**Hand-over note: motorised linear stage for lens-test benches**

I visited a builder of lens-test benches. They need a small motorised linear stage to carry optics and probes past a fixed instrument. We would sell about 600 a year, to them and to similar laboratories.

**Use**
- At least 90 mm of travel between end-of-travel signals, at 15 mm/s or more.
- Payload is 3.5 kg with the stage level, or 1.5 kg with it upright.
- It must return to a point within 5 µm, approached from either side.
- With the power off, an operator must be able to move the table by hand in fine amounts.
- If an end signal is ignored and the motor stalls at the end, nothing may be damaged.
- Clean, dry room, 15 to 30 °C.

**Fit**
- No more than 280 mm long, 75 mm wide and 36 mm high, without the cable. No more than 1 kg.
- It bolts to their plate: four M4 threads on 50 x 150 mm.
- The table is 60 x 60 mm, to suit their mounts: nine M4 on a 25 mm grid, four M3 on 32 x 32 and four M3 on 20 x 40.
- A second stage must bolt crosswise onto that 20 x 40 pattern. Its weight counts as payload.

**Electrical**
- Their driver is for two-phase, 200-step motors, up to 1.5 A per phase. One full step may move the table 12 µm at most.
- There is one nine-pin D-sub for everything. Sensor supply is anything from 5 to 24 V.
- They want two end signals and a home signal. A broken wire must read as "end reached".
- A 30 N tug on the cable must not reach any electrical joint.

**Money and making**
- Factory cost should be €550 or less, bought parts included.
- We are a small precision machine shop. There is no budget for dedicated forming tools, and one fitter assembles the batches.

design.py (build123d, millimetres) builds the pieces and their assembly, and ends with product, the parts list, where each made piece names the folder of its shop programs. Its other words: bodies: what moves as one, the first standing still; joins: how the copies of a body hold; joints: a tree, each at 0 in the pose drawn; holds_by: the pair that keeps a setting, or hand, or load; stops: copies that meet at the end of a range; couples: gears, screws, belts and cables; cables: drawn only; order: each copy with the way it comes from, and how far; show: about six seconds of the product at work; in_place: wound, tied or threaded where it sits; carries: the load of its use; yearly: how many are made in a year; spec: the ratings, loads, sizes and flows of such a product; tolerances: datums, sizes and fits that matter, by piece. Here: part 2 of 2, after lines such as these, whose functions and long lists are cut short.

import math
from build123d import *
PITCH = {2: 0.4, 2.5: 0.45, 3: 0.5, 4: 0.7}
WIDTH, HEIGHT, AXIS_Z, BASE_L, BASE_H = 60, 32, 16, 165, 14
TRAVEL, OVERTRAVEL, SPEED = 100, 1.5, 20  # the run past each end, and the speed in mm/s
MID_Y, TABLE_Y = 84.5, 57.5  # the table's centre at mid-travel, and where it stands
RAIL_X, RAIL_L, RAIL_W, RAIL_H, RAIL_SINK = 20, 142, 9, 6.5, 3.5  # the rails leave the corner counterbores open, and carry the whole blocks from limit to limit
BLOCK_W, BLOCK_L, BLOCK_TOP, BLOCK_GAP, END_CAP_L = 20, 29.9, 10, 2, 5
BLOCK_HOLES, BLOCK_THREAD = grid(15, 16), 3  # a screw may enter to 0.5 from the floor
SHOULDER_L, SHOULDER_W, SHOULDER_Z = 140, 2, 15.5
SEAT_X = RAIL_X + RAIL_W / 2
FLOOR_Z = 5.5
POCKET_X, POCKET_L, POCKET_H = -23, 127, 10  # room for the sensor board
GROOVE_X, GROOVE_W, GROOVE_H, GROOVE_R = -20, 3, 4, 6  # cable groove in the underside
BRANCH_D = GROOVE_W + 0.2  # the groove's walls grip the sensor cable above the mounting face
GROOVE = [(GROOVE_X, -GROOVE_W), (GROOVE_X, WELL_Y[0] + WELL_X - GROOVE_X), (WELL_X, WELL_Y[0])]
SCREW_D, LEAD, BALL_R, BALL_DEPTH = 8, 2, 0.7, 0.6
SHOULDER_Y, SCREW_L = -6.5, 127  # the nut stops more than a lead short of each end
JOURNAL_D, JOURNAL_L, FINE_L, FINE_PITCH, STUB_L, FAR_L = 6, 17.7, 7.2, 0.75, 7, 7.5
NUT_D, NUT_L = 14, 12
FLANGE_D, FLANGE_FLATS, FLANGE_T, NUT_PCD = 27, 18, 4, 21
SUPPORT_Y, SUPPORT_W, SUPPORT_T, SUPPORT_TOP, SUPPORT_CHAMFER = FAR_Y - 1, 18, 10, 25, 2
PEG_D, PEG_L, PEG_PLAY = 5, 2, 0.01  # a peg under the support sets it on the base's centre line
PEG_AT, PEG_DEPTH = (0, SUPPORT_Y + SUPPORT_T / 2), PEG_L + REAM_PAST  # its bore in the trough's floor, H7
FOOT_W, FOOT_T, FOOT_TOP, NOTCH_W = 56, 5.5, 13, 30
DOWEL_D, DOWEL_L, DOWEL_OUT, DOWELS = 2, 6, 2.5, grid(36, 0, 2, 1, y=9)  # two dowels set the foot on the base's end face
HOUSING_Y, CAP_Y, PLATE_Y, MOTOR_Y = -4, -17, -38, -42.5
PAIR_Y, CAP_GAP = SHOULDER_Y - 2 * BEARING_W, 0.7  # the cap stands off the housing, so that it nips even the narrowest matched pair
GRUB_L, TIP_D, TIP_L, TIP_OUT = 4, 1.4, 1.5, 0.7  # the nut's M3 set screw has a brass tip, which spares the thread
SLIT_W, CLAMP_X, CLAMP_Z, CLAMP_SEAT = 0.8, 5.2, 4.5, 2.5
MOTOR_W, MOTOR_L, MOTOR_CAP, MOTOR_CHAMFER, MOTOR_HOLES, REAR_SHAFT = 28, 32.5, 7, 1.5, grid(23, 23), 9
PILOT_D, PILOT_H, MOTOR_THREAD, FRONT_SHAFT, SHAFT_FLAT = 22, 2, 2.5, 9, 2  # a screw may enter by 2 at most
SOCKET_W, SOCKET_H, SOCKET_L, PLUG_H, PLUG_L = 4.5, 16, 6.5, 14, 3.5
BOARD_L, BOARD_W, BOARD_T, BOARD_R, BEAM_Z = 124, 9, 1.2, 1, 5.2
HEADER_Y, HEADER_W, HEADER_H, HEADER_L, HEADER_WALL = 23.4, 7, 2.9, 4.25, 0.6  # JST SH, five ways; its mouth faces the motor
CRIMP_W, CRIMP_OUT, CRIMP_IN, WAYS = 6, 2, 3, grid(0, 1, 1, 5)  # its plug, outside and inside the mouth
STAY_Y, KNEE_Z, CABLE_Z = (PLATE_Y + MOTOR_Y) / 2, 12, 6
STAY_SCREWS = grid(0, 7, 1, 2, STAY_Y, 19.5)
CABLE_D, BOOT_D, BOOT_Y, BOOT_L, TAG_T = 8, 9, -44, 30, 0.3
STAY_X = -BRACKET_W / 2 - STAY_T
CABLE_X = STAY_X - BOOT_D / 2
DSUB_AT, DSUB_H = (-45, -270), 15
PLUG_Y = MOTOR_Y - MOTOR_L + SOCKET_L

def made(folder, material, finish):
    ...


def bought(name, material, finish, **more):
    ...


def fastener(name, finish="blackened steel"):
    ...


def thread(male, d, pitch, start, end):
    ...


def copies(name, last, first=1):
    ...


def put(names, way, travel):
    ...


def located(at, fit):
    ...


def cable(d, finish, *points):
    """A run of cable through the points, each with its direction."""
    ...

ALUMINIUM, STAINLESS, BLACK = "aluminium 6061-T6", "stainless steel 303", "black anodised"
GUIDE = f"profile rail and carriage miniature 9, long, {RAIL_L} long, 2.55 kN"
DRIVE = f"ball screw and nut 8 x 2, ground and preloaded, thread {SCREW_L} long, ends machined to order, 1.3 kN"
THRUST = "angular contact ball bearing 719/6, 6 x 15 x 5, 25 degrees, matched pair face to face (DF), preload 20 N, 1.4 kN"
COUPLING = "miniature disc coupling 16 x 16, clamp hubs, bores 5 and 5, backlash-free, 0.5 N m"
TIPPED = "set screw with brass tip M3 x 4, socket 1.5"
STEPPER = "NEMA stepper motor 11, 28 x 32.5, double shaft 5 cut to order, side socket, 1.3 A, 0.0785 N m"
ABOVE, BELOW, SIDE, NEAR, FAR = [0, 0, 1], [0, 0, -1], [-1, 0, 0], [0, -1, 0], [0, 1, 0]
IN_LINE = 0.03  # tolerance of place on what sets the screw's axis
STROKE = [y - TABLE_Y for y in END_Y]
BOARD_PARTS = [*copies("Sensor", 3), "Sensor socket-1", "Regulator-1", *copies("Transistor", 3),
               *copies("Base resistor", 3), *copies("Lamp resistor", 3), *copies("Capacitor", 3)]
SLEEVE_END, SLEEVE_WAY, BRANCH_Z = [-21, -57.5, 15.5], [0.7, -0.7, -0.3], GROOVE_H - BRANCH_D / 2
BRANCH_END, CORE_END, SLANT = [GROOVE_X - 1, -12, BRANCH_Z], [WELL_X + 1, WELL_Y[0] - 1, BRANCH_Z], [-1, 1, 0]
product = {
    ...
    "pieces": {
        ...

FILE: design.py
        "Flag": made("flag", "stainless steel 304", "stainless steel"),
        "Cover": made("cover", "aluminium 5052-H32", BLACK),
        "Cable support": made("cable_support", "aluminium 5052-H32", BLACK),
        "Sensor board": made("sensor_board", "FR4", "black plastic"),
        "Rail": bought(GUIDE, "bearing steel", "ground steel", grams=54),

        "Guide block": bought(GUIDE, "bearing steel", "ground steel", grams=24, threads=[
            thread(False, 3, PITCH[3], [x, y, BLOCK_TOP], [x, y, BLOCK_TOP - BLOCK_THREAD]) for x, y in BLOCK_HOLES]),
        "Block end cap": bought(GUIDE, "acetal (POM)", "black plastic", grams=1),
        "Ball screw": bought(DRIVE, "bearing steel", "bright steel", grams=50, threads=[
            thread(True, SCREW_D, LEAD, [0, 0, 0], [0, 0, -SCREW_L]),
            thread(True, JOURNAL_D, FINE_PITCH, [0, 0, JOURNAL_L], [0, 0, JOURNAL_L - FINE_L])]),
        "Ball nut": bought(DRIVE, "bearing steel", "bright steel", grams=19, threads=[
            thread(False, SCREW_D, LEAD, [0, 0, FLANGE_T - 1.5], [0, 0, 2 - NUT_L])]),
        # the pair's outer rings are ground short; the cap closes their gap and so preloads the balls. They are drawn closed
        "Thrust bearing inner ring": bought(THRUST, "bearing steel", "bright steel", grams=1.2),
        "Thrust bearing outer ring": bought(THRUST, "bearing steel", "bright steel", grams=2.6),
        "Bearing inner ring": fastener("BEARING 686", "bright steel"),
        "Bearing outer ring": fastener("BEARING 686", "bright steel"),
        "Circlip": bought("shaft circlip DIN 471 6 x 0.7, groove 5.7 x 0.8", "spring steel", "blackened spring steel", grams=0.14, flexible=True),
        "Coupling hub": bought(COUPLING, "aluminium", "aluminium", grams=3.2, threads=[
            thread(False, 2, PITCH[2], [CLAMP_X, SLIT_W / 2, CLAMP_Z], [CLAMP_X, CLAMP_X, CLAMP_Z])]),
        "Coupling disc": bought(COUPLING, "stainless steel 304", "stainless steel", grams=0.5),
        "Motor front": bought(STEPPER, "die-cast aluminium", "black paint", grams=12, threads=[
            thread(False, 2.5, PITCH[2.5], [x, y, 0], [x, y, MOTOR_THREAD]) for x, y in MOTOR_HOLES]),
        "Motor stator": bought(STEPPER, "laminated steel", "black paint", grams=82),
        "Motor rear": bought(STEPPER, "die-cast aluminium", "black paint", grams=12),
        "Motor socket": bought(STEPPER, "pa66", "black plastic", grams=0.5),
        "Motor shaft": bought(STEPPER, STAINLESS, "ground steel", grams=8),
        "Motor tie screw": bought(STEPPER, "steel", "zinc steel", grams=0.15),
        "Motor plug": bought("crimp connector housing, 6 way, 2 mm pitch", "PA6", "white plastic", grams=0.4),
        "Sensor": bought("slotted photointerrupter, surface mount, 3 mm gap, Schmitt trigger, open collector on when dark, 3.3 V", "PC", "black plastic", grams=0.2),
        "Regulator": bought("step-down module, surface mount, 4 to 36 V in, 3.3 V out, 0.5 A, 3.8 x 3 x 1.6", "FR4", "black plastic", grams=0.06),
        "Transistor": bought("transistor BC847, NPN, SOT-23, 45 V, 0.1 A", "epoxy", "black plastic", grams=0.01),
        "Base resistor": bought("chip resistor 0603, 4.7 kohm", "ceramic", "black plastic", grams=0.002),
        "Lamp resistor": bought("chip resistor 0603, 220 ohm", "ceramic", "black plastic", grams=0.002),
        "Capacitor": bought("chip capacitor 1206, 22 uF, 35 V", "ceramic", "brown plastic", grams=0.045),
        "Sensor socket": bought("board connector JST SH, 5 way, 1 mm pitch, side entry, surface mount, 1 A", "pa66", "black plastic", grams=0.15),
        "Sensor plug": bought("crimp connector housing JST SH, 5 way, 1 mm pitch", "pa66", "black plastic", grams=0.1),
        "Earth tag": bought("earth lug for M2.5, tinned, 12 long", "brass, tinned", "tinned", grams=0.08),
        "Cable boot": bought("heat-shrink sleeve 12/6, adhesive lined, 30 long", "polyolefin", "black rubber", grams=0.6),
        "Cable tie": bought("cable tie 2.5 x 100, nylon, 80 N", "pa66", "black plastic", grams=0.3, flexible=True),
        "D-sub plug": bought("D-sub cable plug, 9 pins, male, with hood, 3 A", "ABS", "grey plastic", grams=20),  # its shell, pins and screws are metal
        "Dowel": fastener("ISO2338 2x6", "ground steel"),
        # the screws and the lock nut are set with a removable thread locker
        "Rail screw": fastener("ISO4762 M3x8"),
        "Table screw": fastener("ISO4762 M3x6"),
        "Stop screw": fastener("ISO4762 M3x5"),
        "Support screw": fastener("ISO4762 M2.5x6"),
        "Nut screw": fastener("ISO4762 M3x10"),
        "Bracket screw": fastener("ISO4762 M3x10"),
        "Cap screw": fastener("ISO4762 M2.5x8"),
        "Motor screw": fastener("ISO4762 M2.5x6"),
        "Cable support screw": fastener("ISO4762 M2.5x8"),
        "Clamp screw": fastener("ISO4762 M2x6"),
        "Lock nut set screw": bought(TIPPED, "steel, 45H", "blackened steel", grams=0.12, threads=[
            thread(True, 3, PITCH[3], [0, 0, TIP_OUT], [0, 0, GRUB_L])]),
        "Set screw tip": bought(TIPPED, "brass", "brass", grams=0.02),
        "Knob set screw": fastener("ISO4026 M3x4"),
        "Board screw": fastener("ISO7045 M2x5", "zinc steel"),
        "Flag screw": fastener("ISO7045 M2x3"),
        "Cover screw": fastener("ISO7045 M2x4"),
    },
    "bodies": {
        "frame": ["Base-1"],
        "carriage": ["Table-1", "Ball nut-1", "Flag-1", *copies("Guide block", 2), *copies("Block end cap", 4),
                     *copies("Table screw", 8), *copies("Nut screw", 4), *copies("Flag screw", 2)],
        "spindle": ["Ball screw-1", "Circlip-1", "Bearing inner ring-1", *copies("Thrust bearing inner ring", 2), "Spacer-1", "Lock nut-1",
                    "Lock nut set screw-1", "Set screw tip-1", *copies("Coupling hub", 2), "Coupling disc-1", *copies("Clamp screw", 2),
                    "Motor shaft-1", "Knob-1", "Knob set screw-1"],
    },

    "joins": [
        *[[pin, "Base-1", "press"] for pin in copies("Dowel", 2)],
        ["Coupling hub-1", "Ball screw-1", "clamp"],
        ["Coupling hub-2", "Motor shaft-1", "clamp"],
        ["Motor plug-1", "Motor socket-1", "snap"],
        ["Sensor plug-1", "Sensor socket-1", "snap"],
        *[[part, "Sensor board-1", "solder"] for part in BOARD_PARTS],
        # the boot is shrunk and glued on the cable, so the ties hold the cable through it
        *[[tie, held, "tie"] for tie in copies("Cable tie", 2) for held in ("Cable support-1", "Cable boot-1")],
    ],
    "joints": [
        # the motor's field holds the position; without current an upright stage runs back
        {"name": "motor", "type": "hinge", "on": "frame", "moves": "spindle", "at": [0, MOTOR_Y, AXIS_Z], "axis": NEAR,
         "range": [360 * y / LEAD for y in STROKE], "holds_by": ["Motor shaft-1", "Motor stator-1"]},
        {"name": "travel", "type": "slide", "on": "frame", "moves": "carriage", "at": [0, TABLE_Y, AXIS_Z], "axis": FAR, "range": STROKE},
    ],
    "couples": [{"follows": "travel", "drive": "motor", "ratio": LEAD / 360, "between": ["Ball nut-1", "Ball screw-1"]}],
    "stops": [  # all four nut screws meet the housing, and the table's boss meets both stop screws
        {"joint": "travel", "at": STROKE[0], "between": ["Nut screw-2", "Motor bracket-1"]},
        {"joint": "travel", "at": STROKE[1], "between": ["Table-1", "Stop screw-1"]},
    ],
    "cables": [
        cable(CABLE_D, "#a4a6b8 plastic", ([CABLE_X, BOOT_Y - 3, CABLE_Z], NEAR), ([CABLE_X, BOOT_Y - BOOT_L, CABLE_Z], NEAR),
              ([-27, -145, CABLE_D / 2 + 0.2], [-0.05, -1, 0]), ([-32, -190, CABLE_D / 2 + 0.2], [-0.15, -1, 0]), ([*DSUB_AT, DSUB_H / 2], NEAR)),
        # motor branch: four loose cores in a sleeve, which loops away from the bracket on a radius of about 7
        cable(4.5, "black rubber", ([CABLE_X, BOOT_Y - 3, CABLE_Z + 1], FAR), ([-30.5, -38.5, 10.5], [-0.6, 0.3, 0.5]),
              ([-38.5, -41.5, 17.5], [-0.4, -0.8, 0.5]), ([-36.5, -51.5, 20.5], [0.9, -1, -0.1]), (SLEEVE_END, SLEEVE_WAY)),
        *[cable(1.2, f"{colour} plastic", ([SLEEVE_END[0], SLEEVE_END[1], SLEEVE_END[2] + z / 4], [*SLEEVE_WAY[:2], z / 10]),
                ([-MOTOR_W / 2 - SOCKET_W / 2, PLUG_Y + PLUG_L, AXIS_Z + z], NEAR))
          for colour, z in (("yellow", -5), ("red", -1), ("white", 1), ("orange", 5))],
        # the screen, earthed on the bracket through the tag's screw and its bare thread
        cable(2.5, "black rubber", ([CABLE_X - 1, BOOT_Y - 3, CABLE_Z + 1], FAR), ([-28, -22, 10.5], [0.1, 1, 0.3]), ([-23.5, -13.5, 15], [0.6, 0, 1]),
              ([-21, -23, 22.5], [0, -1, 0.3]), ([STAY_X - TAG_T, STAY_Y + 3, STAY_SCREWS[1][1]], NEAR)),
        # sensor branch: its sleeve, its run in the groove, and its cores (limit, origin, supply, ground, limit)
        cable(4.5, "black rubber", ([CABLE_X, BOOT_Y - 3, CABLE_Z - 1.5], FAR), ([-24.5, -30, 3], [0.2, 1, -0.05]), (BRANCH_END, [0.2, 1, 0])),
        cable(BRANCH_D, "black rubber", (BRANCH_END, [0.2, 1, 0]), ([GROOVE_X, -FOOT_T, BRANCH_Z], FAR),
              ([GROOVE_X, GROOVE[1][1] - 2.5, BRANCH_Z], FAR), (CORE_END, SLANT)),
        *[cable(0.8, f"{colour} plastic", (CORE_END, SLANT), ([POCKET_X - BOARD_T - HEADER_H / 2, HEADER_Y - CRIMP_OUT, BEAM_Z + z], FAR))
          for colour, (_, z) in zip(("brown", "blue", "red", "black", "green"), WAYS)],
    ],

    "tolerances": {  # peg, dowels and bearing seats set the screw in line with the rails
        "Base": {"general": "ISO 2768-mK", "datums": [[RAIL_X, MID_Y, BASE_H], [SEAT_X, MID_Y, SHOULDER_Z - 0.5], [0, 0, FLOOR_Z / 2]], "features": [
            located([*PEG_AT, FLOOR_Z - 1], "H7"), *[located([x, 1, z], "H7") for x, z in DOWELS],
            {"at": [0, SUPPORT_Y + 1, FLOOR_Z], "place": IN_LINE}]},
        "Motor bracket": {"general": "ISO 2768-mK", "datums": [[0, 0, GROOVE_H], [0, PAIR_Y + 1, AXIS_Z], [DOWELS[0][0], -1, DOWELS[0][1]]], "features": [
            located([0, PAIR_Y + 1, AXIS_Z], "H7"), located([0, MOTOR_Y + 1, AXIS_Z], "H7"), located([DOWELS[0][0], -1, DOWELS[0][1]], "H7")]},
        "Far support": {"general": "ISO 2768-mK", "datums": [[0, 1, FLOOR_Z], [PEG_D / 2, SUPPORT_T / 2, FLOOR_Z - 1], [0, 0, FLOOR_Z + 1]], "features": [
            located([0, 1, AXIS_Z], "H7"), located([PEG_D / 2, SUPPORT_T / 2, FLOOR_Z - 1], "h7")]},
    },
    "order": [
        {"put": ["Base-1"]},
        put(copies("Dowel", 2), NEAR, 10),
        put(copies("Rail", 2), ABOVE, 20),
        put(copies("Rail screw", 14) + copies("Stop screw", 2), ABOVE, 20),
        # the blocks come on their rails, and are only pushed aside for the rails' screws
        {"group": "blocks", "steps": [{"put": copies("Guide block", 2) + copies("Block end cap", 4)}]},
        put(["@blocks"], FAR, 130),
        put(["Far support-1"], ABOVE, 25),
        put(copies("Support screw", 2), BELOW, 15),
        put(["Table-1"], ABOVE, 30),
        put(copies("Table screw", 8), ABOVE, 15),  # the table's side is set flush with the block that the flag hangs over
        {"group": "screw", "steps": [
            {"put": ["Ball screw-1", "Ball nut-1"]},
            put(["Bearing inner ring-1", "Bearing outer ring-1"], FAR, 15),
            put(["Circlip-1"], FAR, 10)]},
        put(["@screw"], NEAR, 135),
        # the far support squares itself on its bearing before it is tightened; the nut is tightened last, at the motor end
        put(copies("Nut screw", 4), NEAR, 40),
        put(["Motor bracket-1"], NEAR, 40),
        put(copies("Bracket screw", 2), NEAR, 15),
        put(["Thrust bearing inner ring-1", "Thrust bearing outer ring-1"], NEAR, 45),
        put(["Thrust bearing inner ring-2", "Thrust bearing outer ring-2"], NEAR, 45),
        put(["Spacer-1"], NEAR, 30),
        put(["Lock nut-1"], NEAR, 30),  # a pin spanner holds it in the empty bay, and a key in the screw's far end gives 0.8 N m
        {"put": ["Bearing cap-1"], "path": [[0, -15.5, 0], [0, 0, 30]]},
        {"put": copies("Cap screw", 4), "path": [[0, -13, 0], [0, 0, 30]]},  # crosswise, to 0.15 N m
        put(["Lock nut set screw-1", "Set screw tip-1"], BELOW, 15),
        put([*copies("Coupling hub", 2), "Coupling disc-1"], NEAR, 25),
        put(["Clamp screw-1"], BELOW, 20),
        {"group": "motor", "steps": [
            {"put": ["Motor front-1", "Motor stator-1", "Motor rear-1", "Motor socket-1", "Motor shaft-1", *copies("Motor tie screw", 4)]},
            put(["Knob-1"], NEAR, 15),
            put(["Knob set screw-1"], ABOVE, 10)]},
        put(["@motor"], NEAR, 20),
        put(copies("Motor screw", 4), FAR, 9),  # with a ball-end key, to 0.3 N m
        put(["Clamp screw-2"], ABOVE, 20),  # last, so that the disc lies unstrained
        {"group": "board", "steps": [{"put": ["Sensor board-1"]}, put(BOARD_PARTS, SIDE, 10)]},
        put(["@board"], SIDE, 20),
        put(copies("Board screw", 2), SIDE, 20),
        {"put": ["Sensor plug-1"], "path": [[0, -CRIMP_IN - 0.3, 0], [0, 0, -15]]},  # the harness comes with its boot and three plugs
        put(["Flag-1"], SIDE, 15),
        put(copies("Flag screw", 2), SIDE, 10),
        put(["Cover-1"], SIDE, 20),
        put(copies("Cover screw", 2), SIDE, 10),
        put(["Cable support-1"], SIDE, 15),
        put(["Earth tag-1"], SIDE, 10),
        put(copies("Cable support screw", 2), SIDE, 15),
        put(["Motor plug-1"], FAR, 6),
        put(["Cable boot-1"], SIDE, 15),
        {"put": copies("Cable tie", 2), "in_place": "tied"},
        put(["D-sub plug-1"], ABOVE, 20),
    ],
    "show": [
        {"move": {"motor": 360 * (STROKE[0] + OVERTRAVEL) / LEAD}, "seconds": -(STROKE[0] + OVERTRAVEL) / SPEED, "steady": True},
        {"move": {"motor": 360 * (STROKE[1] - OVERTRAVEL) / LEAD}, "seconds": TRAVEL / SPEED, "steady": True},
    ],
    "carries": [{"on": ["Table-1"], "newtons": 40}],
    "spec": {
        "size": [None, None, HEIGHT],
        "grams": 850,
        "volts": 24,
        "mates": [["Motor bracket-1", "NEMA 11"], ["Table-1", "M4"], ["Table-1", "M3"]],
        "work": [{"drive": "motor", "by": "motor", "out": "travel", "travel": TRAVEL, "newtons": 20, "rated": 39}],  # running: half the holding torque
        "loads": [{"on": "Table-1", "newtons": 20, "way": FAR}],
    },
}
